We build packing-line equipment, and several customers with small carton lines still stack pallets by hand. We want one standard cell that takes over this work.

1. The product is a four-axis Cartesian palletizer cell with carton infeed, pallet conveyor, magazine for empty pallets and discharge tracks. We expect to build 15 a year.
2. Cartons measure 400 x 300 x 240 mm and weigh 12 kg. They arrive at right angles to the pallet line, 700 mm above the floor, long side across the flow.
3. Payload is 40 kg besides the gripper. The tool face follows ISO 9409-1-100-6-M8, so that other grippers fit.
4. Pallets are 1200 x 800 x 144 mm. Finished loads reach 1.7 m with the pallet and weigh up to 1500 kg.
5. It stacks six cartons a minute on average, pallet changes included.
6. Neighbouring cartons stand no more than 10 mm apart.
7. A forklift brings at least eight empty pallets at a time and takes the full loads away.
8. Everything except the control cabinet fits a floor area of 7.2 x 2.7 m under a clear height of 4.0 m, and weighs less than 3000 kg.
9. Supply is 400 V three-phase, 7 kW, and air at 6 bar.
10. If power or air fails, no carton, pallet stack or axis may drop.
11. Nobody may reach the moving axes while they run. Safety distances follow ISO 13855. Loads leave without anyone opening a guard.
12. The halls are dry but full of card dust, and work two shifts.
13. Aim for a build cost of 60,000 euros without the cabinet. Our trade is welded machine frames. Our longest milling travel is 2.5 m, and there is no budget for moulds or dies.

**Design reasoning**

**What the stack asks of the axes**

Eight cartons make a layer. Six layers on the pallet stand 144 + 6 x 240 = 1584 mm high. The tool must reach from the infeed's stop to the far pallet corner, 1438 mm along the line, and lift a carton over a finished layer. I choose travels of 1700 mm (X, along the line), 1800 mm (Z, lift) and 800 mm (Y, reach), with a full turn (C).

The head carries 40 kg of payload and a gripper of about 34 kg, an estimate. I allow 180 kg for everything that Z lifts and 400 kg for everything that X moves. Both must be weighed.

**Reaching 1.7 m under a 4 m roof**

| Option | At the brief's limits | Result |
|---|---|---|
| Bridge with a vertical ram | The flange sits 515 mm above the carton's underside, so the bridge stands above 2.38 m. The ram rises another 1.56 m, plus its guide | Above 4 m |
| Mast on the rear wall, with an arm that climbs it | The mast ends at 3.5 m | Chosen |

The infeed crosses over the pallet line. Its channels start at 558 mm and an empty pallet's top is at 314 mm, so pallets pass beneath it.

**A cantilever on two rails**

The X rails lie 1390 mm apart in height on two 150 x 300 x 5 beams. At full reach, payload and gripper hang 1.44 m in front of the rail seats: 74 x 9.81 x 1.44 / 1.39 = 750 N, one rail pulled and the other pushed. A beam bends less than 0.1 mm under this.

The upper beam is welded in. The lower one is screwed, set parallel and then pinned, because two welded beams would leave the rails no adjustment.

The arm is a folded channel, 300 x 160 x 4, open below for the head. Payload and gripper bend it less than 0.3 mm at full reach. Its four Z blocks stand 500 mm apart, the upper pair right behind the arm's top.

Posts, top beams and track beams have 5 mm walls. Walls of 10 mm would add about 580 kg and go past the mass limit.

**Drives**

X, Z and Y use AT10 belts, since a rack or screw for each long travel would cost more. Force is motor torque x ratio x 0.95 / pulley radius.

| Axis | Motor and ratio | Rated | Needed at 4 m/s² |
|---|---|---|---|
| X | 4.8 N m, 12:1 | 1070 N, peak 2675 | 400 x 4 = 1600 N |
| Z | 9.5 N m, 12:1 | 2120 N, peak 5300 | 180 x 13.8 = 2480 N; 1770 N to hold |
| Y | 2.4 N m, 8:1 | 570 N, peak 1425 | 100 x 4 = 400 N |
| C | 1.27 N m, 10:1 and gears 5:1 | 58 N m | 90° in about half a second |

The X belt is drawn to 1600 N a run, so normal moves stay at 4 m/s². A safety stop from 1.4 m/s in 0.22 s brakes at 6.4 m/s², and the short run may then go slack near the pulley. So may the Y belt's, drawn to 600 N: its stop takes 100 x 1.3 / 0.18 = 720 N. Both need a test. A belt that jumps teeth would lengthen the stop that protects people, so until then the controller keeps the stopping times and holds X to 4 x 0.22 = 0.88 m/s and Y to 600 / 100 x 0.18 = 1.08 m/s.

The C wheel hangs from a crossed-roller bearing, which takes the gripper's tilt in one ring. Air and signals pass through a rotary feed-through, so no hose twists.

**Cartons 5 mm apart**

Two ordinary 15 mm jaws would leave gaps of more than 15 mm. Instead, the fixed jaw ends above the carton, and only a 4 mm blade with a 1 mm facing goes down between neighbours. On the pallet, the moving jaw works on the free side.

A 50 mm cylinder pulls the jaw shut with 1050 N. Two rubber faces at a friction of 0.7 hold 1470 N, 2.7 times what 40 kg needs when lifted at 4 m/s². The blade then carries 1050 x 90 / (200 x 4² / 6) = 177 MPa at the jaw's lower edge, so it is S355. A regulator lowers the grip for 12 kg cartons.

**One pallet out of the stack**

The robot could fetch pallets itself, but it would need a second gripper and lose stacking time. Blades on both sides therefore enter the second pallet and lift the stack 41 mm off the lowest, which chains carry out. The motion has only a few fixed positions, so air cylinders do it at less cost than servos. Half of a 300 kg stack and its carriage ask 1800 N; an 80 mm cylinder pulls 2820 N. Ball guides take the tilt.

On the pallet conveyor, ten rollers share 1500 kg, 1470 N each. One gearmotor gives 38 N m / 0.03 m = 1270 N of push, 8.6% of the load's weight.

**Making fifteen a year**

| Pieces | Material | Process and what it asks |
|---|---|---|
| Frame, track beams, mast, magazine frame | S235 tube | Sawn and welded; closed tubes get vent holes |
| Rail pads | S235 flat bar | Welded on, then milled with a shoulder that lines up the rail |
| Arm, conveyor channels | S235 sheet | Laser and press brake |
| Floor skirts | S235 sheet | Laser, then welded to the frame |
| Prop for the arm | S235 tube | Sawn square |
| Magazine walls, entry wings | Galvanised DX51D | Laser and press brake |
| Gripper plates, jaws, head carriage | Aluminium 6061-T6 | Laser or flat bar, then milled, drilled and tapped |
| Jaw blade | S355 | Laser, edge ground |
| Spindle, wheel, pinion | C45 | Turned; the gears hobbed |
| Idlers | Aluminium 6061-T6 | Turned |
| Chain runners | HDPE | Sawn from sheet, groove milled |

The mast's rail seats are 2880 mm long and exceed the milling travel, so each pad comes in two 1440 mm lengths, one set-up each. The 2160 mm X pads fit in one. Thin walls take rivet nuts.

Rails, servo gearmotors, belts, rollers, cylinders, chains and sensors are bought. Guide blocks have wipers and grease nipples, and the idler bearings are sealed, against card dust.

**Cables, assembly and service**

Three cable chains lead from frame to mast, mast to arm and arm to head. The Z motor's lead runs up the right upright, away from the belt.

1. Set up the frame, then the pallet conveyor, discharge tracks and infeed.
2. Fit and pin the lower beam, then hang the mast.
3. Screw on the arm, then add head, gripper and cable chains.
4. Hang the guards and place the magazine.

A hatch in the arm's top opens onto the Y belt's clamp. The X clamp is screwed from the front, beside the Z belt.

**Check against the brief**

- **Volume:** met; no piece needs a mould or die.
- **Cartons:** missed. The moving jaw, 30 mm open, needs about 130 mm between them at the stop, but three can queue up during a pallet change, so the infeed needs an air clamp that holds the next carton back. Its place, its grip on the card and its timing have to be worked out. Infeed rollers top out at 700 mm, and the lane is 410 mm wide.
- **Payload and tool face:** met for grip and drives with the masses allowed above.
- **Load height:** met; a carton clears loads of 1930 mm.
- **Load of 1500 kg:** roller load and push as worked above; the run-out is to be tested.
- **Rate:** to be tested. The top layer takes about 7.5 s a carton with X at 1.4 m/s; at 0.88 m/s, 1438 mm each way adds up to 1 s. With about 30 s for a pallet change, that gives 60 x 48 / (48 x 8.5 + 30) = 6.6 a minute.
- **Gap:** 5 mm by design within a row; placing is to be tested. Between the two rows it is missed: the lane's 10 mm of play lets that gap vary by 20 mm. The guide must close the lane to 405 mm, or a pusher must centre each carton. Four cartons in a row overhang the pallet by 15 mm in total. At the end of a low row beside the infeed, the fully open jaw's photocell would overlap the infeed's channel by 10 mm, so a middle reed switch stops the jaw 30 mm open there instead of 55, which leaves 15 mm. The photocell's lead leaves sideways and rises beside the gripper, so it stands out no further.
- **Magazine:** met; nine pallets stand below the flared top.
- **Space:** met at 6.42 x 2.37 m. The Z chain's bend rises to 3.59 m at the top of travel.
- **Mass:** about 2450 kg, an estimate to be weighed.
- **Supply:** to be tested. Rated motor power totals 6.64 kW and the 24 V supply 0.24 kW; losses and short peaks come on top, with 0.12 kW left for them. The draw over a cycle has to be worked out, and the controller must keep the drives from peaking together.
- **Nothing drops:** to be tested. The Z brake holds 15 x 12 / 0.051 = 3.5 kN against 1.8 kN. Check valves hold jaw and stack; their leakage is to be tested. One belt carries the arm, so it must be propped for work beneath it. A steel prop comes with the cell: a 50 x 50 x 3 tube, 1200 mm long, slips over the mast's lower buffer onto its shelf, and Z is lowered until the lift plate's striker rests on it. If the belt then breaks above the arm, its lower run still pulls down with up to 1200 N, so the prop takes at most 2 x (180 x 9.81 + 1200) = 5930 N. That is 11 MPa in the tube and 5930 x 85 / (80 x 20² / 6) = 95 MPa in the striker. The model leaves this loose tube out.
- **Guarding, exit:** missed while a load leaves, otherwise to be tested. At full speed the gripper stays about 600 mm from the light curtain. ISO 13855 asks 1600 x 0.22 + 8 x (30 - 14) = 480 mm, plus the controls' response time, and never less than 500 mm. Two muting beams let a load out while the robot stands still. Meanwhile 645 mm between the load and the rear post stay open to a person. A fixed guard there, or a scanner that blocks the restart, must be added.
- **Guarding, magazine:** missed. Two beams, at 650 and 1290 mm, watch its mouth about 360 mm in front of the lifters' blades. ISO 13855 asks 850 mm plus 1600 mm/s x the stopping time, and a person can crawl under them. A light curtain or fence farther out has to be worked out.
- **Guarding, infeed and floor:** missed. The opening above the infeed is about 680 x 450 mm and needs a tunnel or a curtain of its own, worked out for an arm's reach and for passing cartons. The front and right rails alone would leave 375 mm open above the floor and the rear duct 275 mm, enough to crawl through, so 3 mm sheet skirts reach down to 20 mm. On the right they leave 165 mm above the rollers for the pallets, too low for a body. An arm still fits through there and through the cable openings beside the duct and the conveyor; whether it can reach a moving axis, and what then closes these gaps, has to be worked out. The model that follows still lacks the carton clamp, the 405 mm lane or pusher, the exit's added guard or scanner, the magazine's curtain or fence, the infeed's tunnel or curtain and anything more for these gaps, and it can't be released until they are settled.
- **Dust and two shifts:** to be tested, once the life of guides, belts and gearboxes is worked out.
- **Cost:** not costed; a priced parts list must show whether it keeps to 60,000 euros. Own axes on catalogue rails, welded tube and air-driven lifters serve it.

Two limits come with the layout. The gripper can't turn near the mast, because it would hit the arm's braces. The guides and magazine take only 800 mm wide pallets.

design.py (build123d, millimetres) builds the pieces and their assembly, and ends with product, the parts list, where each made piece names the folder of its shop programs. Part 1 of 6:

FILE: design.py
"""Four-axis Cartesian palletizer cell with carton infeed, pallet conveyor, pallet magazine and discharge tracks.

x runs against the pallet flow from the frame's left face, y back from its front face, z up from the floor.
The mast travels along the rear wall (X), the arm climbs the mast (Z), the head runs under the arm (Y) and turns (C).
"""

import math
from collections import defaultdict, namedtuple
from contextlib import contextmanager
from functools import cache, partial

from build123d import *


# ---------------------------------------------------------------- sizes

# Frame
FRAME_L, FRAME_D, FRAME_H = 2850, 2000, 2800
POST, POST_WALL, CAP_T = 150, 5, 8
FLOOR_T, SOLE_Z, SOLE_T = 20, 60, 20
POST_Z = SOLE_Z + SOLE_T
POST_L = FRAME_H - CAP_T - POST_Z
SPAN_X, SPAN_Y = FRAME_L - 2 * POST, FRAME_D - 2 * POST
REAR_Y = FRAME_D - POST  # front faces of the rear posts and beams
TOP_BEAM_Z = 2715
LOW_RAIL, LOW_RAIL_Z = 100, 425
DUCT, DUCT_L = (60, 100, 2), 2300
GUSSET, GUSSET_TIP, GUSSET_T = 300, 36, 10
LEVEL_STUDS = [(110, -45), (-45, 110)]  # from the post's middle
VENT_D, VENT_AT = 7, 60  # closed tubes breathe while they are welded
RIVET_HOLE = {4: 6, 5: 7, 6: 9, 8: 11, 10: 13}  # a wall thinner than its screw takes a rivet nut
FRAME_EARTH, BED_EARTH, INFEED_EARTH, STORE_EARTH_Z = (40, 850), (300, 75), (1250, 600), 220  # M8 earth screws

# Guards
BAR_W, BAR_D, BAR_WALL = 40, 30, 2
GUARD_Z0, GUARD_Z1 = 395, 2670
MESH_W, MESH_H = 850, GUARD_Z1 - GUARD_Z0 - 2 * BAR_W
BAY = MESH_W + BAR_W
WIRE, WIRE_PITCH, PAIR_PITCH, PAIR_GAP = 2.5, 16, 123, 17
GUARD_SCREWS_Z = (605, 1535, 2465)
GUARD_X0, GUARD_Y0 = (FRAME_L - 3 * BAY) / 2, (FRAME_D - 2 * BAY) / 2  # middles of the first stiles
NOTCH_X, NOTCH_Z = 2000, 1180  # middles of the bars round the infeed
EXIT_MESH_W, EXIT_Z0 = 80, 640
SKIRT_T, SKIRT_Z0, SKIRT_TOP, SKIRT_LAP, SKIRT_FOOT = 3, 20, GUARD_Z0 - 2, 20, (240, 90)  # sheets under the low rails, cut out over the posts' sole plates
PALLET_GAP_TOP, LEAD_GAP = 335, (60, 115)  # in the right skirt, for the pallets and the conveyor's earth leads
CURTAIN_Z, CURTAIN_L, CURTAIN = 1230, 1980, 36  # the lowest beam is at 290 (ISO 13855)
CURTAIN_HOLES = (-970, 970)
MUTING_X, MUTING_Z = (185, 540), 520  # two beams across the leaving load's first layer
TOWER_Z, TOWER_HOLES = 2270, [(-18, -20), (18, -20)]

# Profile rails: width, height, hole, counterbore and its depth, block width, length and height, block holes, screw and thread depth
Guide = namedtuple("Guide", "w h hole cbore sunk block_w block_l high along across screw deep")
BIG = Guide(23, 22, 7, 11, 9, 48, 84, 40, 35, 35, 6, 10)  # ISO 12090 size 25
SMALL = Guide(20, 17.5, 6, 9.5, 8.5, 44, 78, 30, 36, 32, 5, 7.5)  # ISO 12090 size 20
LONG = SMALL._replace(block_l=92, along=50)  # the same with long blocks, which bear the jaw's 300 N m
RAIL_PITCH, PAD_T = 60, 11
PAD_BAR, PAD_SHOULDER, SKIM = 15, 3, 1  # the seats of rails and blocks are milled after welding, on the pads with a shoulder to line up on

# Servo gearmotors: motor frame and length, adapter, gearbox, pilot and its length, bolt circle and screw, shaft and its end from the face,
# shoulder, length of the wheel's hub, key, end screw, ratio, plugs from the motor's face
Drive = namedtuple("Drive", "frame motor adapter gear_d gear_l pilot pilot_l circle screw shaft shaft_l shoulder hub key end_screw ratio plugs article kg")
BIG_GEARBOX = "planetary gearbox 12:1, size 120, on taper roller bearings for 480 N m of tilt"
DRIVES = {
    "X": Drive(130, 170, 60, 120, 110, 90, 10, 108, 8, 32, 70, 12, 73, (10, 8, 50), 12, 12, (50, 115), "servo motor 400 V 1.5 kW 4.8 N m, up to 4500 rpm, with 24 V 9 N m spring brake, absolute encoder and " + BIG_GEARBOX, 17),
    "Z": Drive(130, 250, 70, 120, 110, 90, 10, 108, 8, 32, 70, 12, 73, (10, 8, 50), 12, 12, (130, 185, 232), "servo motor 400 V 3 kW 9.5 N m, up to 4500 rpm, with 24 V 15 N m spring brake, absolute encoder and " + BIG_GEARBOX, 22),
    "Y": Drive(80, 95, 15, 80, 60, 60, 3, 70, 6, 20, 40, 4, 46, (6, 6, 28), 8, 8, (28,), "servo motor 400 V 750 W 2.4 N m, up to 4500 rpm, with absolute encoder and planetary gearbox 8:1, size 80, on reinforced output bearings for 100 N m of tilt", 4.6),
    "C": Drive(60, 95, 15, 60, 55, 40, 3, 52, 5, 14, 35, 5, 39, (5, 5, 25), 6, 10, (28,), "servo motor 400 V 400 W 1.27 N m, up to 4500 rpm, with absolute encoder and planetary gearbox 10:1", 2.4),
}

# AT10 belts: teeth, pulley and flange diameter, pulley and belt width, bearing, yoke tube and its slice, pin offset
Belt = namedtuple("Belt", "teeth d flange wide belt bearing yoke slice offset")
WIDE = Belt(32, 100, 110, 56, 50, (20, 42, 12, 27), (160, 80, 8), 70, 12)
NARROW = Belt(20, 62, 70, 31, 25, (12, 28, 8, 17.1), (100, 50, 5), 36, 7)
BELT_PITCH, BELT_T, JACK_GAP = 10, 3, 19
BELT_OUT = {axis: DRIVES[axis].shoulder + DRIVES[axis].hub - belt.wide / 2 for axis, belt in zip("XZY", (WIDE, WIDE, NARROW))}  # from the gearbox's face to the belt's middle
JACKS = (-16, 16)  # M8; they set 1600 N in each run of the X belt and 1200 N in the Z belt, and one such screw 600 N in the narrow one
CLAMP_L, CLAMP_W, CLAMP_T, CLAMP_ROWS = 160, 75, 15, (-60, -20, 20, 60)  # 16 teeth, which the two ends of the X or the Y belt share
CLAMP_HOLES = [(along, across) for along in CLAMP_ROWS for across in (-31, 31)]
SEAT_GRIP, PIN_GRIP = 0.02, 0.04  # of the idlers on their bearings, and of reamed holes on their dowels
SENSOR_GAP, SENSOR_LUG, SENSOR_SET = 2, (60, 24, 5), 10  # the home sensors look across the travel, so nothing runs into them

# X axis
TRACK_H = 300
LOW_TRACK_Z, HIGH_TRACK_Z, HIGH_RAIL_Z = 990, 2400, 2380
X_RAIL_L, X_RAIL_MID, X_RANGE = 2160, 1510, (-440, 1260)
SPLICE_T, SPLICE_HOLES = 12, [(x, z) for x in (-45, 45) for z in (-110, 110)]
SPLICE_PINS = [(0, -70), (0, 70)]  # reamed once the beam is set
X_BELT_Y, X_BELT_Z, X_PULLEY_X, X_IDLER_X = 1765, 2499, 350, 2540
DRIVE_PLATE_T, LUG_T = 20, 15
X_CLAMP_X, IDLER_GUSSET_T, IDLER_GUSSETS_Z = 32, 8, (-22, 22)  # the clamp's screws are reached beside the Z belt
BUFFER_D, BUFFER_L, OVERRUN = 40, 32, 5
X_BUFFER_Z = 1045
CABLE_TRAY_L, CABLE_TRAY_Z, CABLE_TRAY_SCREWS = 2500, 2670, [(x, 85) for x in (-1100, 0, 1100)]
CHAIN_TRAY_L, CHAIN_TRAY_X, CHAIN_TRAY_Z = 2360, 1440, 545
CHAIN_TRAY_SCREWS = [(x, 325) for x in (-1000, -500, 0, 500, 1000)]

# Mast and Z axis
MAST_X, MAST_W, MAST_D, MAST_BACK = 1100, 280, 140, 1700
MAST_Y, MAST_FRONT = MAST_BACK - MAST_D / 2, MAST_BACK - MAST_D
UPRIGHT, MAST_Z0, FOOT_T, HEAD_Z, HEAD_T, MAST_TOP = 40, 560, 20, 3230, 10, 3500
RAIL_X = (MAST_W - UPRIGHT) / 2
SADDLE_W, SADDLE_H, SADDLE_T, SADDLE_BLOCKS, STANDOFF = 410, 140, 20, (-165, 165), 80
Z_RAIL_L, Z_RAIL_MID, Z_RANGE = 2880, 2040, (-680, 1120)
MAST_CHEEK_T, Z_PAD_W, Z_PAD_L = 25, 30, Z_RAIL_L // 2  # a pad is in two lengths, each milled in one set-up
Z_BELT_X, Z_BELT_Y, Z_PULLEY_Z = MAST_CHEEK_T - MAST_W / 2 + BELT_OUT["Z"], MAST_Y, 3330
SHELF_T, SHELF_X, SHELF_Y = 20, 45, 1595

# Lift carriage, arm and Y axis
LIFT_W, LIFT_Z0, LIFT_Z1, LIFT_T, LIFT_BLOCKS_Z = 340, 1280, 1995, 15, (1340, 1840)  # the upper blocks pull right behind the arm's top
LIFT_BACK = MAST_FRONT - PAD_T - BIG.high + SKIM
LIFT_FRONT = LIFT_BACK - LIFT_T
Z_CLAMP_Z, STRIKER_Z, STRIKER_T, STRIKER_L = 1915, 1810, 20, 120
ARM_W, ARM_H, ARM_T, ARM_Z, ARM_Y0, NOSE_T = 300, 160, 4, 1645, 243, 8
ARM_L, ARM_TOP, ARM_MID = LIFT_FRONT - ARM_Y0, ARM_Z + ARM_H, ARM_Z + ARM_H / 2
ARM_PAD_W, BRACE_T = 40, 8
HATCH, HATCH_COVER, HATCH_SCREWS = (56, 144), (80, 200, 45), [(x, y) for x in (-52, 52) for y in (-70, 70)]  # over the Y belt's clamp
Y_RAIL_L, Y_RAIL_MID, Y_RAIL_X, Y_RANGE = 1080, 800, 120, (-360, 440)
ARM_CABLES, Y_LUG_T, GROMMETS = (-10, 1290), 12, (25, 32, 40, 20)
Y_BELT_X, Y_PULLEY_Y, Y_PLATE_T, Y_PLATE_SCREWS = -70, 1430, 12, (-38, 0, 38)
JUNCTION_X, JUNCTION_Z, JUNCTION, JUNCTION_LUGS = 25, 1910, (190, 110, 170), [(x, z) for x in (-82, 82) for z in (-72, 72)]

# Head and C axis
HEAD_Y, CARRIAGE, CARRIAGE_T, CARRIAGE_BLOCKS = 760, 290, 15, (-80, 80)
CARRIAGE_Z = ARM_Z - SMALL.high - CARRIAGE_T
POST_Y, POST_SIZE = 61, (50, CLAMP_L)  # the Y belt's post
POST_SCREWS, POST_FOOT_SCREWS = [(x, y) for x in (-19, 19) for y in CLAMP_ROWS], [(0, y) for y in CLAMP_ROWS]
RING_BORE, RING_D, RING_H, RING_SUNK, INNER_CIRCLE, OUTER_CIRCLE = 55, 120, 15, 3, 65, 105  # crossed-roller ring RU85
MODULE, WHEEL_TEETH, PINION_TEETH, BACKLASH = 2, 90, 18, 0.1
GEAR_CENTRES = MODULE * (WHEEL_TEETH + PINION_TEETH) / 2
WHEEL_W, WHEEL_HUB, WHEEL_PILOT, WHEEL_RECESS, PINION_W, C_SUNK = 22, 2, 10, 3, 24, 8
SPINDLE_L, SPINDLE_D, SPINDLE_BORE, SPINDLE_CIRCLE = 72, 80, 24, 46
FLANGE_D, FLANGE_T, FLANGE_CIRCLE, FLANGE_PILOT, FLANGE_RECESS, FLANGE_DOWEL = 125, 20, 100, 63, 8, (0, 50)  # ISO 9409-1-100-6-M8
WHEEL_Z = CARRIAGE_Z + RING_SUNK - RING_H - WHEEL_HUB - WHEEL_W
WHEEL_H = WHEEL_W + WHEEL_HUB + WHEEL_PILOT
FLANGE_Z = WHEEL_Z + WHEEL_RECESS - SPINDLE_L
UNION_D, UNION_H, UNION_CIRCLE, UNION_ARM, UNION_TURN = 33, 66, 44, 62, 45  # the rotary feed-through on the wheel

# Compact air cylinders to ISO 21287: bore, stroke, body's width, its length less the stroke, the rod's stand-out and diameter,
# its thread, pitch and length, spacing and size of the tapped holes
Ram = namedtuple("Ram", "bore stroke size base nose rod thread pitch thread_l spacing screw")
JAW_RAM = Ram(50, 100, 65, 45, 8, 16, 12, 1.25, 22, 46.5, 8)
LIFT_RAM = Ram(80, 200, 96, 54, 10, 20, 16, 1.5, 28, 72, 10)
BLADE_RAM = Ram(32, 100, 48, 44, 7, 12, 10, 1.25, 19, 32.5, 6)

# Gripper
GRIP_W, GRIP_L, GRIP_T, GRIP_SIDE, GRIP_SIDE_T = 260, 500, 15, 92, 12
GRIP_Z = FLANGE_Z - GRIP_T  # underside of the top plate
CARTON, CARTON_Z = (400, 300, 240), 980
JAW_W, JAW_T, JAW_Z0, JAW_Z1, RUBBER_T, JAW_OPEN = 200, 15, 985, 1461, 6, 55
# The fixed jaw ends above the carton. Only its thin blade goes down between two cartons, and that clears the infeed's stop
FIXED_Z0, THIN_Z0, THIN_H, THIN_T, THIN_EDGE, FACING_T, BEVEL = 1230, 1090, 225, 4, 1, 1, 15
THIN_SCREWS = [(x, z) for x in (-65, 65) for z in (1255, 1295)]
JAW_IN, FIXED_IN = CARTON[1] / 2 + RUBBER_T, CARTON[1] / 2 + FACING_T + THIN_T
JAW_RAIL_L, JAW_RAIL_X, JAW_RAIL_Y, BULKHEAD_T, BULKHEAD_ROWS, RAM_Z = 240, 85, -105, 40, (-12, 12), 1425
JAW_BAR = (220, JAW_IN + FIXED_IN + JAW_OPEN - JAW_RAM.base - JAW_RAM.nose - 2 * JAW_RAM.stroke, 50)  # the jaw is open when the rod is fully out
JAW_SCREWS = [(x, z) for x in (-48, 48) for z in (-13, 13)]
END_SCREWS_X, SIDE_SCREWS_Z, SIDE_SCREWS_Y = (-95, -35, 35, 95), (-72, -36), (-200, -120, -40, 40, 120)
VALVE, VALVE_HOLES, GRIP_VALVE_Y = (110, 34, 28), (-30, 30), -190
REGULATOR, REGULATOR_HOLES, REGULATOR_Y = (26, 36, 40), [(-20, -10), (-20, 10)], -105
EYE_HOLES, JAW_EYE_Z, PAD_Z, HOOD, HOOD_SCREWS = (-18, 50), 1030, 1140, (144, 45, 70), (-85, 85)

# Cable chains: width, height, bend radius, lengths of the fixed and the moving run, sides of their end floors (1 outside)
Chain = namedtuple("Chain", "w h r fixed moving fixed_side moving_side")
CHAINS = {"X": Chain(84, 36, 120, 760, 440, 1, -1), "Z": Chain(84, 36, 75, 2120, 940, 1, 1), "Y": Chain(70, 30, 115, 720, 260, -1, 1)}
LINK, CHAIN_END, CHAIN_SCREWS = 50, 25, (-15, 15)
X_CHAIN_AT = (720, 1764, CHAIN_TRAY_Z + 3 + CHAINS["X"].h / 2 + CHAINS["X"].r)  # middles of the bends
Z_CHAIN_AT = (MAST_X + 192, MAST_BACK - CHAINS["Z"].h / 2 - CHAINS["Z"].r, 2940)
Y_CHAIN_AT = (MAST_X + 197, 600, CARRIAGE_Z + CHAINS["Y"].h / 2 + CHAINS["Y"].r)

# Roller chains to ISO 606: pitch, height of the plates, width over the pins, middles of two lanes from the web on the driven side.
# All centre distances give loops of an even number of links.
RollerChain = namedtuple("RollerChain", "name pitch t w lanes")
HEAVY = RollerChain("10B-1", 15.875, 15, 20, (26, 50))
LIGHT = RollerChain("08B-1", 12.7, 12, 17, (24, 45))
Sprocket = namedtuple("Sprocket", "chain teeth r")  # r is under the chain's plates
BED_SPROCKET, INFEED_SPROCKET, INFEED_DRIVER = Sprocket(HEAVY, 12, 23), Sprocket(LIGHT, 10, 15), Sprocket(LIGHT, 12, 18.5)

# Pallet conveyor
ROLLER_D, ROLLER_PITCH, ROLLER_Z, BED_DRIVE_REACH = 60, 7 * HEAVY.pitch, 140, 5 * HEAVY.pitch
SECTION_L, BED_X, BED_FRONT, BED_W = 10 * ROLLER_PITCH, 1370, 295, 1035
SECTIONS_X = (BED_X - SECTION_L, BED_X, BED_X + SECTION_L)
BED_BACK = BED_FRONT + BED_W
CHANNEL_Z, FRONT_H, BACK_H, CHANNEL_FLANGE, CHANNEL_T = 27, 130, 155, 35, 3
ROLLERS = [(k - 4.5) * ROLLER_PITCH for k in range(10)]
PALLET_Z = ROLLER_Z + ROLLER_D / 2
CROSS_X, BED_BOLTS_Z, COVER_SCREWS_X = (-4 * ROLLER_PITCH, 4 * ROLLER_PITCH), (53, 85), (-500, -300, 400)  # the feet stand at the cross members
FOOT_PAD_T, FOOT_PLATE_T = 10, 12
BED_MOTOR_X, BED_MOTOR_Z = -ROLLER_PITCH, ROLLER_Z - math.sqrt(BED_DRIVE_REACH**2 - (ROLLER_PITCH / 2) ** 2)
BED_VALVE_X, BED_VALVE_Z, CHAIN_COVER_W = 448, 82, 68
BED_WINDOWS_X, BED_WINDOW, BED_WINDOW_Z, BED_PORTS = (-162, -74, 286, 374), (72, 26), 42, [(-254, 71), (20, 71)]
STOPPERS_Y = (465, 1145)  # they meet the pallet's two front corner blocks
WORM_CIRCLE, WORM_PIN = 68, 11
SIDE_GUIDE_X, GUIDE_POSTS_X, STRAPS_X = (540, 1920), (560, 1090, 1540), (586, 1034, 1594)
GUIDE_FOOT_X, GUIDE_FOOT_T = (540, 1800), 5
GUIDE_PLAY, GUIDE_LEAD, LEAD_ANGLE, PALLET_EYE_X = 3, 150, 15, 790
EXIT_GUARD_X, BED_BOX_AT = (-480, -25), (370, 267)

# Discharge tracks
TRACK_X0, TRACK_L, TRACKS_Y, TRACK_W, TRACK_Z, TRACK_DEPTH = -1500, 1180, (480, 805, 1130), 70, 85, 75
TRACK_WHEELS = [(k - 4.5) * 112 for k in range(10)]
SLEEPERS_X = (-560, 448)
STOP_BLOCK_T, TRACK_EYE = 20, (-1230, 860, 158)

# Infeed
INFEED_X, INFEED_W, INFEED_Y0, INFEED_L, INFEED_Z, INFEED_H = 2360, 604, -100, 1540, 558, 150
INFEED_ROLLER_D, INFEED_PITCH, INFEED_ROLLER_Z, INFEED_FLANGES = 50, 6 * LIGHT.pitch, 675, (44, 66)
INFEED_ROLLERS_Y = [-70 + k * INFEED_PITCH for k in range(19)]
INFEED_DRIVE_REACH, INFEED_MOTOR_DROP = 7.5 * LIGHT.pitch, 20
INFEED_MOTOR = (INFEED_ROLLERS_Y[-1] + math.sqrt(INFEED_DRIVE_REACH**2 - INFEED_MOTOR_DROP**2), INFEED_ROLLER_Z - INFEED_MOTOR_DROP)
INFEED_STOP_Y, INFEED_STOP_T, STOP_EYE_Z, INFEED_BOX_AT = 1335, 6, 52, (2265, 545)
LEG, LEGS_Y, LEG_X, LEG_Z = 40, (170, 1420), 283, 100
# The carton runs crosswise between the left channel's flange and the guide, with 10 of play, right up to the stop.
LANE_X0, LANE_W, STRIP_T, INFEED_LEAD = INFEED_X - INFEED_W / 2 - CHANNEL_T + INFEED_FLANGES[0], CARTON[0] + 10, 15, 90
LANE_X, GUIDE_X = LANE_X0 + LANE_W / 2, LANE_X0 + LANE_W + STRIP_T
GUIDE_Z, GUIDE_Y, GUIDE_L, GUIDE_RODS_Y, GUIDE_SCREWS = 805, 610, 1380, (-60, 640, 1160), (-600, -200, 200, 600)
BRACKET_SCREWS_Z, INFEED_EYE, GUIDE_ROD_D = (592, 632), (200, 770), 14

# Magazine
STORE_X, PALLET_Y, PALLET, PALLETS = 3915, 805, (1200, 800, 144), 4
STORE_POST, STORE_POST_X, STORE_POSTS_Y, STORE_Z0, STORE_Z1 = 70, 790, (210, 1392), 103, 1540
STORE_SOLE_T = 20
SIDE_BEAMS_Z, BACK_BEAMS_Z = (675, 1200), (675, 1435)
WALL_T, WALL_X, WALL_Y, WALL_DEPTH, WALL_TOP, FLARE_H, FLARE_OUT = 2, 628, 1230, 127, 1595, 240, 88
SIDE_WALL_W, BACK_WALL_W, WALL_Z0, EXIT_WALL_Z0, WALL_LIP = 750, 1030, 200, 332, 30
WING_Z, WING_H, WING_ANGLE, WING_Y0, WING_Y1 = 970, 1250, 22, 476, 111
WING_BRACKETS_Z, WING_SCREWS, STORE_EYES_Z = (-490, 490), [(s, z) for s in (35, 80) for z in (-55, 55)], (-320, 320)
BACK_SHEET_SCREWS_Z, STORE_VALVES_Y = (300, 800, 1300), (1040, 1220)
STRAND_Y, STRAND_W, STRAND_R, STRAND_TEETH, STRAND_CHAIN_W, CHEEK_T = 355, 80, 53, 24, 36, 6  # ISO 606 10B-2
STRAND_Z, STRAND_CENTRES, STRAND_MID = PALLET_Z - STRAND_R - HEAVY.t, 86 * HEAVY.pitch, -40
STRAND_SHAFTS_X = (STRAND_MID - STRAND_CENTRES / 2, STRAND_MID + STRAND_CENTRES / 2)
STRAND_BEAM_L, STRAND_BEAM_X, STRAND_FEET_X, STRAND_FEET_Z = 1230, -20, (-602, 530), 72
BEARING_HOLES, BEARING_T, BEARING_SET, BEARING_ROOM = (-58.5, 58.5), 13, 35, 85  # ISO 3228 UCFL206
SLOT_BOLTS, STORE_EYE = [(x, z) for z in (-22, 22) for x in (-31, 31)], (560, 215)
STRAND_TIES_X, DECK_T, DECK_SCREWS_Y = (-400, 400), 3, (-270, 270)
RETAINER_X, RETAINER_TOP, SOCKET_PLATE_T, TAKE_UP = 430, 790, 10, 10

# Stack lifters behind the side walls, from the magazine's middle
LIFTER_X, LIFTER_T, BLADE_STROKE, BLADE_Y, BLADE_Z, BLADE_T, BLADE_W = 688, 15, BLADE_RAM.stroke, 186, 360, 15, 100
LIFTER_RANGE = (-120, 80)  # low sets the stack on the chains, 0 enters the second pallet with 39 above and 46 below, high frees the first
LIFTER_RAIL_L, LIFTER_RAIL_Y, LIFTER_RAIL_Z, LIFTER_BLOCKS_Z, UPRIGHT_W, UPRIGHT_TOP = 480, 110, 760, (685, 875), 90, 920
BLADE_RAIL_L, BLADE_RAIL_X, BLADE_BLOCK_X, SLIDE_X, SLIDE_Z, SLIDE_HOSES = 240, 760, 790, 907, 372, (870, 75)
SHELF_CLAMPS = [(LIFTER_X + 10, y) for y in (-60, 60)]  # the shelf is screwed down here while its seats are milled
LIFTER_SCREWS_Y, LIFTER_PAD_Z, COVER_W, COVER_HUMP, COVER_SCREWS_Y = (-170, 170), 510, 800, (110, 500), (-300, 300)

# Connection box and dump valve
BOX_X, BOX_Z, BOX, BOX_LUGS = 2690, 1100, (250, 120, 350), [(x, z) for x in (-137, 137) for z in (-150, 150)]
GLANDS, GLAND_L = [(20 * i - 105, 20 * (k + 1)) for i in range(6) for k in range(5)], 20
PANEL_Z, PANEL_SCREWS, STOP_Z = 70, [(x, z) for x in (-80, 80) for z in (-58, 58)], -90
DUMP, DUMP_AT, DUMP_HOLES = (70, 80, 150), (-225, -80), [(0, -60), (0, 60)]

# Terminal boxes on the two conveyors, and the stop buttons' boxes at the work places
TERMINAL_BOX, TERMINAL_HOLES, TERMINAL_PLATE_T, BOX_FLOOR = (150, 80, 130), [(x, z) for x in (-64, 64) for z in (-54, 54)], 5, 10
STOP_BOX, STOP_HOLES, STORE_STOP_Z = (60, 80, 45), (-30, 30), 575
POST_STOP_Y, EXIT_STOP_Z, INFEED_STOP_Z = 35, 1300, 1000

PITCH = {4: 0.7, 5: 0.8, 6: 1, 8: 1.25, 10: 1.5, 12: 1.75, 14: 2, 16: 2, 20: 2.5}  # ISO metric coarse
CLEAR = {4: 4.5, 5: 5.5, 6: 6.6, 8: 9, 10: 11, 12: 13.5, 14: 15.5, 16: 17.5, 20: 22}
END_WASHER = {6: (6.4, 17, 3), 8: (8.4, 23, 4), 12: (13, 35, 5)}  # DIN 6340: bore, outside, thickness
NUT = {6: (10, 5.2), 8: (13, 6.8), 10: (16, 8.4), 12: (18, 10.8), 14: (21, 12.8), 16: (24, 14.8), 20: (30, 18)}  # across flats, height

# ---------------------------------------------------------------- features
# Each works on the BuildPart that is open. Points across an axis are (y, z) for x, (x, z) for y and (x, y) for z.

UNIT = {"x": Vector(1, 0, 0), "y": Vector(0, 1, 0), "z": Vector(0, 0, 1)}
CUT, MIDDLE = Mode.SUBTRACT, [(0, 0)]


def across(axis, at):
    return {"x": Plane.YZ.offset(at), "y": Plane.XZ.offset(-at), "z": Plane.XY.offset(at)}[axis]


def about(size, middle=0):
    return middle - size / 2, middle + size / 2


def grid(us, vs):
    return [(u, v) for u in us for v in vs]


def circle_of(d, count, start=0, middle=(0, 0)):
    turns = [math.radians(start + 360 * k / count) for k in range(count)]
    return [(middle[0] + d / 2 * math.cos(a), middle[1] + d / 2 * math.sin(a)) for a in turns]


def shifted(spots, du, dv):
    return [(u + du, v + dv) for u, v in spots]


def pull(sketch, axis, span, mode=Mode.ADD):
    extrude(sketch.sketch, amount=abs(span[1] - span[0]), dir=UNIT[axis], mode=mode)


def slab(axis, span, w, h, spots=MIDDLE, r=0, mode=Mode.ADD):
    """Rectangles w x h about the spots, with corners of radius r, extruded over span."""
    with BuildSketch(across(axis, min(span))) as sketch:
        with Locations(*spots):
            RectangleRounded(w, h, r) if r else Rectangle(w, h)
    pull(sketch, axis, span, mode)


def block(x, y, z, mode=Mode.ADD):
    slab("z", z, abs(x[1] - x[0]), abs(y[1] - y[0]), [(sum(x) / 2, sum(y) / 2)], mode=mode)


def disc(axis, span, d, spots=MIDDLE, mode=Mode.ADD):
    with BuildSketch(across(axis, min(span))) as sketch:
        with Locations(*spots):
            Circle(d / 2)
    pull(sketch, axis, span, mode)


def holes(axis, span, d, spots=MIDDLE):
    disc(axis, span, d, spots, CUT)


def tapped(axis, face, depth, d, spots=MIDDLE, pitch=None):
    """Blind threads from a face (depth is signed), with the core hole three pitches deeper."""
    pitch = pitch or PITCH[d]
    holes(axis, (face, face + depth), d, spots)
    holes(axis, (face, face + depth + math.copysign(3 * pitch, depth)), round(d - pitch + 0.01, 1), spots)


def hexagon(axis, span, flats, mode=Mode.ADD):
    with BuildSketch(across(axis, min(span))) as sketch:
        RegularPolygon(flats / 2, 6, major_radius=False)
    pull(sketch, axis, span, mode)


def outline(plane, corners):
    """A sketch through corners (u, v) or (u, v, radius)."""
    with BuildSketch(plane) as sketch:
        turn = sum(a[0] * b[1] - a[1] * b[0] for a, b in zip(corners, corners[1:] + corners[:1]))
        Polygon(*[c[:2] for c in (corners if turn > 0 else corners[::-1])], align=None)
        for radius in {c[2] for c in corners if len(c) > 2 and c[2]}:
            round_ones = [c for c in corners if c[2:] == (radius,)]
            fillet([v for v in sketch.vertices() if any(math.dist((v.X, v.Y), c[:2]) < 1e-4 for c in round_ones)], radius)
    return sketch


def prism(axis, span, corners, mode=Mode.ADD):
    pull(outline(across(axis, min(span)), corners), axis, span, mode)


def turned(profile, mode=Mode.ADD):
    """Corners (radius, z) revolved about z."""
    revolve(outline(Plane.XZ, profile).sketch, Axis.Z, mode=mode)


def tube(axis, length, w, h, wall, start=None):
    """Hollow section to EN 10219, about the origin unless it has a start."""
    span = about(length) if start is None else (start, start + length)
    slab(axis, span, w, h, r=2 * wall)
    slab(axis, span, w - 2 * wall, h - 2 * wall, r=wall, mode=CUT)


def folded(axis, span, path, t):
    """Sheet of thickness t along a middle line, bent with an inside radius of t."""
    points = [Vector(*p) for p in path]
    ways = [(b - a).normalized() for a, b in zip(points, points[1:])]
    sides = {1: [], -1: []}
    for p, before, after in zip(points, ways[:1] + ways, ways + ways[-1:]):
        mitre = Vector(-(before + after).Y, (before + after).X) / (1 + before.dot(after))
        turn = before.cross(after).Z
        for side, corners in sides.items():
            corner = p + mitre * side * t / 2
            corners.append((corner.X, corner.Y, 0 if abs(turn) < 1e-9 else t if turn * side > 0 else 2 * t))
    prism(axis, span, sides[1] + sides[-1][::-1])


def lead_in(length, angle=LEAD_ANGLE):
    """How far a flare or bevel of that length stands off."""
    return length * math.tan(math.radians(angle))


def spur_teeth(teeth, span):
    """Involute spur teeth of 20 degrees about z, one tooth on +x."""
    pitch = MODULE * teeth / 2
    base, tip, root = pitch * math.cos(math.radians(20)), pitch + MODULE, pitch - 1.25 * MODULE
    involute = lambda r: math.tan(a := math.acos(min(base / r, 1))) - a
    half = lambda r: (math.pi * MODULE / 2 - BACKLASH) / (2 * pitch) + involute(pitch) - involute(r)
    polar = lambda r, a: (r * math.cos(a), r * math.sin(a))
    low = max(base, root)
    edges = []
    for k in range(teeth):
        a, step = 2 * math.pi * k / teeth, 2 * math.pi / teeth
        for side in (-1, 1):
            edges.append(Edge.make_three_point_arc(*[polar(r, a + side * half(r)) for r in (low, (low + tip) / 2, tip)]))
            if low > root:
                edges.append(Edge.make_line(polar(root, a + side * half(low)), polar(low, a + side * half(low))))
        edges.append(Edge.make_three_point_arc(*[polar(tip, a + s * half(tip)) for s in (-1, 0, 1)]))
        edges.append(Edge.make_three_point_arc(*[polar(root, a + s) for s in (half(low), step / 2, step - half(low))]))
    extrude(across("z", span[0]) * Face(Wire(edges)), amount=span[1] - span[0], dir=UNIT["z"])


def sprocket_teeth(span, r, teeth):
    """A chain wheel's rim about z"""
    disc("z", span, 2 * r)
    holes("z", span, math.pi * r / teeth, circle_of(2 * r, teeth))


def band(r1, r2, distance, t, width):
    """A belt or chain round two wheels on z, the second at +x. Its teeth or links are"""
    lean = math.asin((r1 - r2) / distance)
    for grow, mode in ((t, Mode.ADD), (0, CUT)):
        rim = lambda x, r, side: (x + (r + grow) * math.sin(lean), side * (r + grow) * math.cos(lean))
        with BuildSketch(across("z", -width / 2)) as sketch:
            with BuildLine():
                ThreePointArc(rim(0, r1, 1), (-r1 - grow, 0), rim(0, r1, -1))
                Line(rim(0, r1, -1), rim(distance, r2, -1))
                ThreePointArc(rim(distance, r2, -1), (distance + r2 + grow, 0), rim(distance, r2, 1))
                Line(rim(distance, r2, 1), rim(0, r1, 1))
            make_face()
        pull(sketch, "z", about(width), mode)


# ---------------------------------------------------------------- list of pieces

STEEL, GALVANISED, ALUMINIUM, SHAFT_STEEL, STRONG_STEEL = "mild steel S235", "galvanised steel DX51D", "aluminium 6061-T6", "steel C45", "structural steel S355"
WHITE, ORANGE, BLACK, ZINC, ANODISED = "#e2e8e4 paint", "#e07a1c paint", "black paint", "zinc steel", "aluminium"
PIECES, MAKERS = {}, {}


def listed(name, make, **facts):
    PIECES[name], MAKERS[name] = {key: value for key, value in facts.items() if value is not None}, make
    return make


def made(name, finish=WHITE, material=STEEL, **more):
    return lambda make: listed(name, cache(make), folder=name.lower().replace(" ", "_"), material=material, finish=finish, **more)


def bought(name, article, finish=None, material=None, grams=None, **more):
    return lambda make: listed(name, make if isinstance(make, partial) else cache(make), bought=article, finish=finish, material=material, grams=grams, **more)


def point(axis, at, spot):
    return list(spot[:"xyz".index(axis)]) + [at] + list(spot["xyz".index(axis):])


def threads(axis, span, d, spots=MIDDLE, male=False, pitch=None):
    return [{"male": male, "d": d, "pitch": pitch or PITCH[d], "from": point(axis, span[0], s), "to": point(axis, span[1], s)} for s in spots]


# ---------------------------------------------------------------- frame and guards

POST_FRONT, POST_BACK = (-POST / 2, POST_WALL - POST / 2), (POST / 2 - POST_WALL, POST / 2)  # its walls


def post_tube():
    tube("z", POST_L, POST, POST, POST_WALL, start=0)


def guard_spots(offset, heights=GUARD_SCREWS_Z):
    return grid([offset], [z - POST_Z for z in heights])


CURTAIN_SPOTS = [CURTAIN_Z + z - POST_Z for z in CURTAIN_HOLES]
CURTAIN_Y, STILE_X, STILE_Y = 45, GUARD_X0 - POST / 2, GUARD_Y0 - POST / 2  # from the posts' middles


def stop_box_spots(y, z):
    return grid([y], [z + s for s in STOP_HOLES])


def splice_holes():
    holes("y", POST_FRONT, RIVET_HOLE[10], shifted(SPLICE_HOLES, 0, LOW_TRACK_Z - POST_Z))
    holes("y", POST_FRONT, 8 - PIN_GRIP, shifted(SPLICE_PINS, 0, LOW_TRACK_Z - POST_Z))


@made("Front left post")
def make_front_left_post():
    with BuildPart() as part:
        post_tube()
        holes("y", POST_FRONT, RIVET_HOLE[8], guard_spots(STILE_X))
        holes("x", POST_FRONT, 5, grid([CURTAIN_Y], CURTAIN_SPOTS))
    return part.part


@made("Front right post")
def make_front_right_post():
    with BuildPart() as part:
        post_tube()
        holes("y", POST_FRONT, RIVET_HOLE[8], guard_spots(-STILE_X, GUARD_SCREWS_Z[1:]))
        holes("x", POST_BACK, RIVET_HOLE[8], guard_spots(STILE_Y))
        holes("x", POST_FRONT, 5, stop_box_spots(POST_STOP_Y, INFEED_STOP_Z - POST_Z))
    return part.part


@made("Rear left post")
def make_rear_left_post():
    with BuildPart() as part:
        post_tube()
        holes("y", POST_BACK, RIVET_HOLE[8], guard_spots(STILE_X))
        splice_holes()
        holes("x", POST_FRONT, 5, grid([-CURTAIN_Y], CURTAIN_SPOTS) + stop_box_spots(POST_STOP_Y, EXIT_STOP_Z - POST_Z))
        holes("x", POST_FRONT, 5, shifted(TOWER_HOLES, -CURTAIN_Y + 5, TOWER_Z - POST_Z))
    return part.part


@made("Rear right post")
def make_rear_right_post():
    with BuildPart() as part:
        post_tube()
        holes("y", POST_BACK, RIVET_HOLE[8], guard_spots(-STILE_X) + shifted([FRAME_EARTH], 0, -POST_Z))
        splice_holes()
        holes("x", POST_BACK, RIVET_HOLE[8], guard_spots(-STILE_Y))
    return part.part


@made("Post cap")
def make_post_cap():
    with BuildPart() as part:
        slab("z", (0, CAP_T), POST - 4, POST - 4, r=8)
    return part.part


@made("Sole plate")
def make_sole_plate():
    """Closes a post's foot; its two ears sit between nuts on the levelling studs."""
    with BuildPart() as part:
        prism("z", (0, SOLE_T), [(-82, -82, 12), (140, -82, 12), (140, -10, 12), (84, 84, 12), (-10, 140, 12), (-82, 140, 12)])
        holes("z", (0, SOLE_T), CLEAR[20], LEVEL_STUDS)
    return part.part


@made("Floor plate", BLACK)
def make_floor_plate():
    with BuildPart() as part:
        prism("z", about(FLOOR_T), [(-140, -105, 10), (160, -105, 10), (160, 10, 10), (15, 145, 10), (-140, 145, 10)])  # the inner corner clears the infeed's foot
        holes("z", about(FLOOR_T), 20, LEVEL_STUDS)
        holes("z", about(FLOOR_T), CLEAR[16], [(-110, -75), (-110, 115), (30, -78)])  # M16 anchors
    return part.part


def vented_beam(length, w, h, wall):
    """A tube along x with a vent in its underside."""
    tube("x", length, w, h, wall)
    holes("z", (-h / 2, wall - h / 2), VENT_D, [(min(VENT_AT, length / 2) - length / 2, 0)])


@made("Front top beam")
def make_front_top_beam():
    with BuildPart() as part:
        vented_beam(SPAN_X, POST, POST, POST_WALL)
    return part.part


@made("Rear top beam")
def make_rear_top_beam():
    with BuildPart() as part:
        vented_beam(SPAN_X, POST, POST, POST_WALL)
        holes("y", POST_FRONT, 5, shifted(CABLE_TRAY_SCREWS, 0, CABLE_TRAY_Z - TOP_BEAM_Z))
    return part.part


@made("Side top beam")
def make_side_top_beam():
    with BuildPart() as part:
        vented_beam(SPAN_Y, POST, POST, POST_WALL)
    return part.part


@made("Long low rail")
def make_long_low_rail():
    with BuildPart() as part:
        vented_beam(SPAN_X, LOW_RAIL, LOW_RAIL, 4)
    return part.part


@made("Side low rail")
def make_side_low_rail():
    with BuildPart() as part:
        vented_beam(SPAN_Y, LOW_RAIL, LOW_RAIL, 4)
    return part.part


@made("Corner gusset")
def make_corner_gusset():
    with BuildPart() as part:
        slab("y", about(GUSSET_T), GUSSET, GUSSET, [(GUSSET / 2, -GUSSET / 2)])
        holes("y", about(GUSSET_T), 2 * (GUSSET - GUSSET_TIP), [(GUSSET, -GUSSET)])
    return part.part


@made("Floor duct")
def make_floor_duct():
    """Takes the conveyors' cables along under the rear rail."""
    with BuildPart() as part:
        tube("x", DUCT_L, *DUCT)
    return part.part


def skirt(span, end, top):
    """A sheet along x, measured from the frame's left face and the floor; it keeps people from crawling in."""
    inner, foot = SKIRT_FOOT
    half = [(inner, SKIRT_Z0), (inner, foot), (end, foot), (end, top)]
    prism("y", span, half + [(FRAME_L - x, z) for x, z in half[::-1]])


@made("Front skirt")
def make_front_skirt():
    with BuildPart() as part:
        skirt((-SKIRT_T, 0), POST - SKIRT_LAP, SKIRT_TOP)
    return part.part


@made("Rear skirt")
def make_rear_skirt():
    """Ends on the floor duct, below the cables that pass beside it."""
    with BuildPart() as part:
        skirt((0, SKIRT_T), POST, LOW_RAIL_Z - LOW_RAIL - DUCT[1] / 2 + 10)
    return part.part


@made("Right skirt")
def make_right_skirt():
    """Reaches round the pallet conveyor; y is measured from the frame's front face."""
    (inner, foot), (lead_w, lead_z) = SKIRT_FOOT, LEAD_GAP
    front, back, first, last = BED_FRONT - 45, BED_BACK + 45, POST - SKIRT_LAP, FRAME_D - POST + SKIRT_LAP
    with BuildPart() as part:
        prism("x", (0, SKIRT_T), [(first, SKIRT_TOP), (first, foot), (front, foot), (front, PALLET_GAP_TOP), (back, PALLET_GAP_TOP), (back, lead_z), (back + lead_w, lead_z),
                                  (back + lead_w, SKIRT_Z0), (FRAME_D - inner, SKIRT_Z0), (FRAME_D - inner, foot), (last, foot), (last, SKIRT_TOP)])
    return part.part


def guard_bar(length):
    """A guard's bar along z, from its lower end."""
    tube("z", length, BAR_W, BAR_D, BAR_WALL, start=0)


def vented_bar(length):
    guard_bar(length)
    holes("y", (BAR_D / 2 - BAR_WALL, BAR_D / 2), VENT_D, [(0, VENT_AT)])


def stile_holes(heights):
    """A screw's head passes the outer wall and clamps the inner one alone."""
    holes("y", (-BAR_D / 2, 0), 15, grid([0], heights))
    holes("y", (0, BAR_D / 2), CLEAR[8], grid([0], heights))


@made("Guard stile")
def make_guard_stile():
    with BuildPart() as part:
        guard_bar(GUARD_Z1 - GUARD_Z0)
        stile_holes([z - GUARD_Z0 for z in GUARD_SCREWS_Z])
    return part.part


@made("Short guard stile")
def make_short_guard_stile():
    foot = NOTCH_Z - BAR_W / 2
    with BuildPart() as part:
        guard_bar(GUARD_Z1 - foot)
        stile_holes([z - foot for z in GUARD_SCREWS_Z[1:]])
    return part.part


@made("Guard mullion")
def make_guard_mullion():
    with BuildPart() as part:
        vented_bar(MESH_H)
    return part.part


@made("Long guard rail")
def make_long_guard_rail():
    with BuildPart() as part:
        vented_bar(3 * BAY - BAR_W)
    return part.part


@made("Short guard rail")
def make_short_guard_rail():
    with BuildPart() as part:
        vented_bar(2 * BAY - BAR_W)
    return part.part


@made("Guard sill")
def make_guard_sill():
    with BuildPart() as part:
        vented_bar(NOTCH_X - GUARD_X0 - BAR_W)
    return part.part


@made("Notch stile")
def make_notch_stile():
    with BuildPart() as part:
        guard_bar(NOTCH_Z + BAR_W / 2 - GUARD_Z0)
    return part.part


@made("Stile cap")
def make_stile_cap():
    with BuildPart() as part:
        slab("z", (0, BAR_WALL), BAR_W - 2, BAR_D - 2, r=3)
    return part.part


@made("Notch rail")
def make_notch_rail():
    with BuildPart() as part:
        vented_bar(GUARD_X0 + 3 * BAY - NOTCH_X - BAR_W)
    return part.part


@made("Exit stile")
def make_exit_stile():
    with BuildPart() as part:
        guard_bar(TOP_BEAM_Z - POST / 2 - EXIT_Z0)
    return part.part


@cache
def tube_plug(w, h, wall):
    """Its head stands on z = 0, the ribbed shank in the tube below."""
    with BuildPart() as part:
        slab("z", (0, 3), w, h, r=2 * wall)
        slab("z", (-12, 0), w - 2 * wall, h - 2 * wall, r=wall)
        slab("z", (-12, 0), w - 2 * wall - 4, h - 2 * wall - 4, mode=CUT)
    return part.part


def wires(w, h, notch=(math.inf, 0)):
    """Welded mesh in the xz plane from its lower left corner: close level wires on pairs of upright ones. 

    notch is the corner from which its lower right part is left out."""
    level, pairs = int(h / WIRE_PITCH) - 1, max(round(w / PAIR_PITCH), 1)
    uprights = [w / 2 + (k - (pairs - 1) / 2) * PAIR_PITCH + s for k in range(pairs) for s in about(PAIR_GAP)]
    heights = [h / 2 + (k - (level - 1) / 2) * WIRE_PITCH for k in range(level)]
    bars = [Solid.make_box(w if z > notch[1] + WIRE else min(w, notch[0]), WIRE, WIRE, Plane((0, 0, z - WIRE / 2))) for z in heights]
    for x in uprights:
        foot = notch[1] if x + WIRE > notch[0] else 0
        bars.append(Solid.make_box(WIRE, WIRE, h - foot, Plane((x - WIRE / 2, WIRE, foot))))
    return Part(bars)


MESH = "welded steel wire mesh 16 x 123, wire 2.8, cut to size"


@bought("Guard mesh", MESH, WHITE, "steel")
def make_guard_mesh():
    return wires(MESH_W, MESH_H)


@bought("Notched mesh", MESH + " and notched", WHITE, "steel")
def make_notched_mesh():
    return wires(MESH_W, MESH_H, (NOTCH_X - GUARD_X0 - 2 * BAY - BAR_W, NOTCH_Z - GUARD_Z0 - BAR_W / 2))


@bought("Exit mesh", MESH + ", narrow strip", WHITE, "steel")
def make_exit_mesh():
    return wires(EXIT_MESH_W, TOP_BEAM_Z - POST / 2 - EXIT_Z0)


@bought("Light curtain", f"safety light curtain type 4, resolution 30, 24 V 5 W, {CURTAIN_L} long, sender or receiver", "#c9c04a paint", "aluminium", 3000)
def make_light_curtain():
    with BuildPart() as part:
        slab("z", about(CURTAIN_L), CURTAIN, CURTAIN, r=4)
        slab("z", about(CURTAIN_L - 100), 16, 2, grid([0], about(CURTAIN)), mode=CUT)
        holes("x", about(CURTAIN), CLEAR[5], grid([0], CURTAIN_HOLES))
    return part.part


TOWER, TOWER_OUT, LAMPS_Z = "signal tower 70 mm, 24 V 6 W, three lamps, with wall foot", 45, (100, 165, 230)


@bought("Signal tower", TOWER, "black plastic", "PC", 520)
def make_signal_tower():
    with BuildPart() as part:
        turned([(0, 0), (30, 0), (35, 30), (35, LAMPS_Z[-1] + 66), (30, LAMPS_Z[-1] + 72), (0, LAMPS_Z[-1] + 72)])
        for z in LAMPS_Z:
            turned([(25, z), (36, z), (36, z + 48), (25, z + 48)], CUT)
        block((TOWER_OUT - 6, TOWER_OUT), about(56), (-32, 28))
        block((0, TOWER_OUT), about(20), (0, 28))
        holes("x", (TOWER_OUT - 6, TOWER_OUT), CLEAR[5], TOWER_HOLES)
    return part.part


@cache
def tower_lamp():
    with BuildPart() as part:
        turned([(25, 0), (35, 0), (35, 48), (25, 48)])
    return part.part


bought("Amber lamp", TOWER, "#e8cf55 plastic", "PC")(partial(tower_lamp))
bought("Pale lamp", TOWER, "#e9eef0 plastic", "PC")(partial(tower_lamp))


@made("Box stub")
def make_box_stub():
    """Holds the box plate clear of the rear guard"""
    with BuildPart() as part:
        vented_beam(40, 40, 40, 3)
    return part.part


@made("Box plate")
def make_box_plate():
    """Carries the connection box and the dump valve"""
    with BuildPart() as part:
        prism("y", (0, 6), [(155, -180, 8), (155, 180, 8), (-155, 180, 8), (-155, 20, 8), (-275, 20, 8), (-275, -180, 8)])
        holes("y", (0, 6), 6, BOX_LUGS + shifted(DUMP_HOLES, *DUMP_AT))
    return part.part


@bought("Dump valve", "safety exhaust valve G1/2, two monitored channels, 24 V 4 W, with soft start and silencer", "aluminium", "aluminium", 1500)
def make_dump_valve():
    """Shuts off and vents the air behind the regulator"""
    w, d, h = DUMP
    with BuildPart() as part:
        slab("y", (0, d), w, h, r=4)
        disc("z", (-h / 2 - 40, -h / 2), 30, [(0, d / 2)])
        holes("y", (0, d), CLEAR[6], DUMP_HOLES)
        holes("y", (24, d), 12, DUMP_HOLES)
    return part.part


@made("Terminal plate")
def make_terminal_plate():
    """About its terminal box."""
    with BuildPart() as part:
        half = [(35, -240, 4), (35, -75, 10), (80, -75, 6), (80, 80, 6)]
        prism("y", (0, TERMINAL_PLATE_T), half + [(-x, z, r) for x, z, r in half[::-1]])
        holes("y", (0, TERMINAL_PLATE_T), 5, TERMINAL_HOLES)
    return part.part


@bought("Terminal box", "terminal box IP65, 24 V, with glands", "light grey paint", "aluminium", 900)
def make_terminal_box():
    w, d, h = TERMINAL_BOX
    with BuildPart() as part:
        slab("y", (-d, 0), w, h, r=6)
        slab("y", (14 - d, 15 - d), w, h, mode=CUT)
        slab("y", (-d, 0), w - 3, h - 3, r=5)
        holes("y", (-d, 0), CLEAR[5], TERMINAL_HOLES)
        holes("y", (-d, -BOX_FLOOR), 10, TERMINAL_HOLES)
    return part.part


@bought("Stop box", "enclosure IP65 for one emergency stop button, with gland", "light grey plastic", "PC", 120, threads=threads("z", (STOP_BOX[2], STOP_BOX[2] - 12), 20, pitch=1.5))
def make_stop_box():
    w, h, d = STOP_BOX
    with BuildPart() as part:
        slab("z", (0, d), w, h, r=6)
        holes("z", (d - 12, d), 20)
        holes("z", (0, d), CLEAR[5], grid([0], STOP_HOLES))
        holes("z", (BOX_FLOOR, d), 10, grid([0], STOP_HOLES))
    return part.part


@bought("Connection box", "connection box IP65 for 400 V 32 A and 24 V 10 A, with terminals, earth bar, glands and air regulator 6 bar", "light grey paint", "steel", 7000,
        threads=threads("y", (BOX[1], BOX[1] - 12), 4, shifted(PANEL_SCREWS, 0, PANEL_Z)) + threads("y", (BOX[1], BOX[1] - 12), 20, [(0, STOP_Z)], pitch=1.5))
def make_connection_box():
    with BuildPart() as part:
        slab("y", (0, BOX[1]), BOX[0], BOX[2], r=8)
        slab("y", (0, 4), 26, 24, BOX_LUGS)
        holes("y", (0, 4), CLEAR[6], BOX_LUGS)
        disc("z", (-BOX[2] / 2 - GLAND_L, -BOX[2] / 2), 18, GLANDS)
        holes("y", (BOX[1] - 12, BOX[1]), 4, shifted(PANEL_SCREWS, 0, PANEL_Z))
        holes("y", (BOX[1] - 12, BOX[1]), 20, [(0, STOP_Z)])
    return part.part


LUG_TAIL = (0, -28, 4)


@bought("Earth lug", "ring terminal M8 for 10 mm2", "zinc steel", "copper")
def make_earth_lug():
    with BuildPart() as part:
        slab("z", (0, 1.5), 16, 24, [(0, -4)], r=7)
        disc("y", (LUG_TAIL[1], -12), 7.8, [(0, LUG_TAIL[2])])
        holes("z", (0, 1.5), 8.4)
    return part.part


@bought("Touch panel", "touch panel 5.7 inch, 24 V 8 W", "black plastic", "PC")
def make_touch_panel():
    with BuildPart() as part:
        slab("y", (0, 8), 180, 135, r=6)
        slab("y", (7, 8), 116, 87, mode=CUT)  # 5.7 inch screen
        holes("y", (0, 8), CLEAR[4], PANEL_SCREWS)
    return part.part


@bought("Stop button", "emergency stop button, two channels, 24 V", "red plastic", "PC", threads=threads("z", (0, -10), 20, male=True, pitch=1.5))
def make_stop_button():
    with BuildPart() as part:
        turned([(0, -10), (10, -10), (10, 0), (15, 0), (15, 18), (20, 18), (20, 30, 6), (0, 30)])
    return part.part


# ---------------------------------------------------------------- guides, drives, belts and chains

GUIDES = {BIG: "linear guide size 25, profile rail with ball blocks, wipers and grease nipples", SMALL: "linear guide size 20, profile rail with ball blocks, wipers and grease nipples",
          LONG: "linear guide size 20, profile rail with long ball blocks, wipers and grease nipples"}
BLOCKS = {BIG: "Big guide block", SMALL: "Small guide block", LONG: "Long guide block"}


def rail_holes(length):
    return [((k + 0.5) * RAIL_PITCH - length / 2, 0) for k in range(length // RAIL_PITCH)]


def block_holes(guide):
    return grid(about(guide.along), about(guide.across))


def seat_strips(axis, face, sense, w, h, spots=MIDDLE):
    """Flats milled into a plate's face for rails or blocks; sense is the way into the plate."""
    slab(axis, (face, face + sense * SKIM), w, h, spots, mode=CUT)


def rail_section(guide, play=0):
    w, h = guide.w / 2 + play, guide.h + play
    half = [(w, 0), (w, 0.3 * h), (w - 3, 0.45 * h), (w - 3, 0.6 * h), (w, 0.75 * h), (w, h - 1), (w - 1, h)]
    return half + [(-y, z) for y, z in half[::-1]]


@cache
def profile_rail(guide, length):
    """Along x, its seat at z = 0."""
    with BuildPart() as part:
        prism("x", about(length), rail_section(guide))
        holes("z", (0, guide.h), guide.hole, rail_holes(length))
        holes("z", (guide.h - guide.sunk, guide.h), guide.cbore, rail_holes(length))
    return part.part


@cache
def guide_block(guide):
    with BuildPart() as part:
        slab("z", (5, guide.high), guide.block_l - 26, guide.block_w)
        slab("z", (5, guide.high - 1.5), guide.block_l, guide.block_w - 2, r=2)
        prism("x", about(guide.block_l), rail_section(guide, 0.05), CUT)
        holes("z", (guide.high - guide.deep, guide.high), guide.screw, block_holes(guide))
    return part.part

for name, guide, length in (("X rail", BIG, X_RAIL_L), ("Z rail", BIG, Z_RAIL_L), ("Y rail", SMALL, Y_RAIL_L), ("Jaw rail", LONG, JAW_RAIL_L),
                            ("Lifter rail", SMALL, LIFTER_RAIL_L), ("Blade rail", LONG, BLADE_RAIL_L)):
    bought(name, GUIDES[guide], "steel", "hardened steel")(partial(profile_rail, guide, length))
for guide, name in BLOCKS.items():
    bought(name, GUIDES[guide], "steel", "hardened steel", threads=threads("z", (guide.high, guide.high - guide.deep), guide.screw, block_holes(guide)))(partial(guide_block, guide))


# A gearmotor's origin is the middle of its mounting face; the shaft points along +z, the plug stands on +x.
def drive_holes(axis, middle=(0, 0)):
    return circle_of(DRIVES[axis].circle, 4, 45, middle)


def motor_span(axis):
    d = DRIVES[axis]
    return -d.gear_l - d.adapter - d.motor, -d.gear_l - d.adapter


def plug_point(axis, k=0):
    """Where the cable enters one of the motor's angled plugs; the first is the power plug."""
    d = DRIVES[axis]
    return ((0.62 if k else 0.72) * d.frame, 0, motor_span(axis)[1] - d.plugs[k] + 0.16 * d.frame)


@cache
def servo_motor(axis):
    """Stator housing with the encoder cap and the plugs."""
    d, (tail, face) = DRIVES[axis], motor_span(axis)
    cap = tail + 0.2 * d.motor
    with BuildPart() as part:
        slab("z", (cap, face), d.frame, d.frame, r=d.frame / 10)
        slab("z", (cap + 8, face - 12), d.frame / 4, d.frame / 4, grid(about(d.frame), about(d.frame)), mode=CUT)
        slab("z", (tail, cap), 0.8 * d.frame, 0.8 * d.frame, r=d.frame / 5)
        for k, back in enumerate(d.plugs):
            out, _, mouth = plug_point(axis, k)
            disc("x", (0, out + 0.11 * d.frame), 0.22 * d.frame, [(0, face - back)])
            disc("z", (face - back, mouth), 0.18 * d.frame, [(out, 0)])
        holes("z", (cap + 10, face - 14), d.frame / 2 + 1)
        holes("z", (tail + 10, face), d.frame / 6 + 0.1)
    return part.part


@cache
def servo_rotor(axis):
    """Magnet rotor; its shaft ends in the gearbox's sun."""
    d, (tail, face) = DRIVES[axis], motor_span(axis)
    with BuildPart() as part:
        disc("z", (tail + 10.5, -d.gear_l / 2), d.frame / 6)
        disc("z", (tail + 0.2 * d.motor + 10.5, face - 14.5), d.frame / 2)
    return part.part


@cache
def servo_adapter(axis):
    d = DRIVES[axis]
    span = (-d.gear_l - d.adapter, -d.gear_l)
    with BuildPart() as part:
        slab("z", span, d.frame, d.frame, r=d.frame / 16)
        holes("z", span, d.frame / 3)
    return part.part


@cache
def gearbox(axis):
    d = DRIVES[axis]
    with BuildPart() as part:
        disc("z", (-d.gear_l, 0), d.gear_d)
        disc("z", (0, d.pilot_l), d.pilot - 0.04)
        holes("z", (-d.gear_l, d.pilot_l), d.shaft + 10.1)
        holes("z", (-d.gear_l / 2, -10), d.pilot - 6)
        holes("z", (-2 * d.screw, 0), d.screw, drive_holes(axis))
    return part.part


def key_height(axis):
    """The floor of the keyseat and the top of the keyway, from the shaft's middle (DIN 6885)."""
    d = DRIVES[axis]
    floor = d.shaft / 2 - math.ceil(d.key[1] * 1.15) / 2
    return floor, floor + d.key[1] + 0.3


def key_shape(axis, span, mode=Mode.ADD):
    d = DRIVES[axis]
    with BuildSketch(across("x", span[0])) as sketch:
        with Locations((0, (d.shoulder + d.shaft_l) / 2)):
            SlotOverall(d.key[2], d.key[0], rotation=90)
    pull(sketch, "x", span, mode)


@cache
def gearbox_shaft(axis):
    """Planet carrier and output shaft, with a keyseat on +x and a tapped end."""
    d = DRIVES[axis]
    end = d.shaft_l
    with BuildPart() as part:
        disc("z", (0.1 - d.gear_l / 2, -10.1), d.pilot - 7)
        disc("z", (-11, d.shoulder), d.shaft + 10)
        turned([(0, d.shoulder), (d.shaft / 2, d.shoulder), (d.shaft / 2, end - 1), (d.shaft / 2 - 1, end), (0, end)])
        key_shape(axis, (key_height(axis)[0], d.shaft), CUT)
        holes("z", (end - 2.5 * d.end_screw, end), d.end_screw)
    return part.part


@cache
def parallel_key(axis):
    with BuildPart() as part:
        key_shape(axis, (key_height(axis)[0], key_height(axis)[0] + DRIVES[axis].key[1]))
    return part.part


@cache
def end_washer(d):
    bore, outside, t = END_WASHER[d]
    with BuildPart() as part:
        disc("z", (0, t), outside)
        holes("z", (0, t), bore)
    return part.part


for axis, d in DRIVES.items():
    bought(f"{axis} servo", d.article, "black paint", "aluminium", 430 * d.kg)(partial(servo_motor, axis))
    bought(f"{axis} rotor", d.article, "steel", "steel")(partial(servo_rotor, axis))
    bought(f"{axis} adapter", d.article, "aluminium", "aluminium")(partial(servo_adapter, axis))
    bought(f"{axis} gearbox", d.article, "#1f4f9a paint", "steel", 250 * d.kg, threads=threads("z", (0, -2 * d.screw), d.screw, drive_holes(axis)))(partial(gearbox, axis))
    bought(f"{axis} gearbox shaft", d.article, "steel", "steel", threads=threads("z", (d.shaft_l, d.shaft_l - 2.5 * d.end_screw), d.end_screw))(partial(gearbox_shaft, axis))
    bought(f"{axis} key", "parallel key DIN 6885 A {} x {} x {}".format(*d.key), "steel", "steel")(partial(parallel_key, axis))
    bought(f"End washer M{d.end_screw}", f"thick hardened washer DIN 6340 for M{d.end_screw}", ZINC, "steel")(partial(end_washer, d.end_screw))


def flanged_rim(belt):
    """Corners of a pulley's outside, from its lower to its upper face."""
    r, flange, half = belt.d / 2, belt.flange / 2, belt.wide / 2
    return [(flange, -half), (flange, 2 - half), (r, 2 - half), (r, half - 2), (flange, half - 2), (flange, half)]
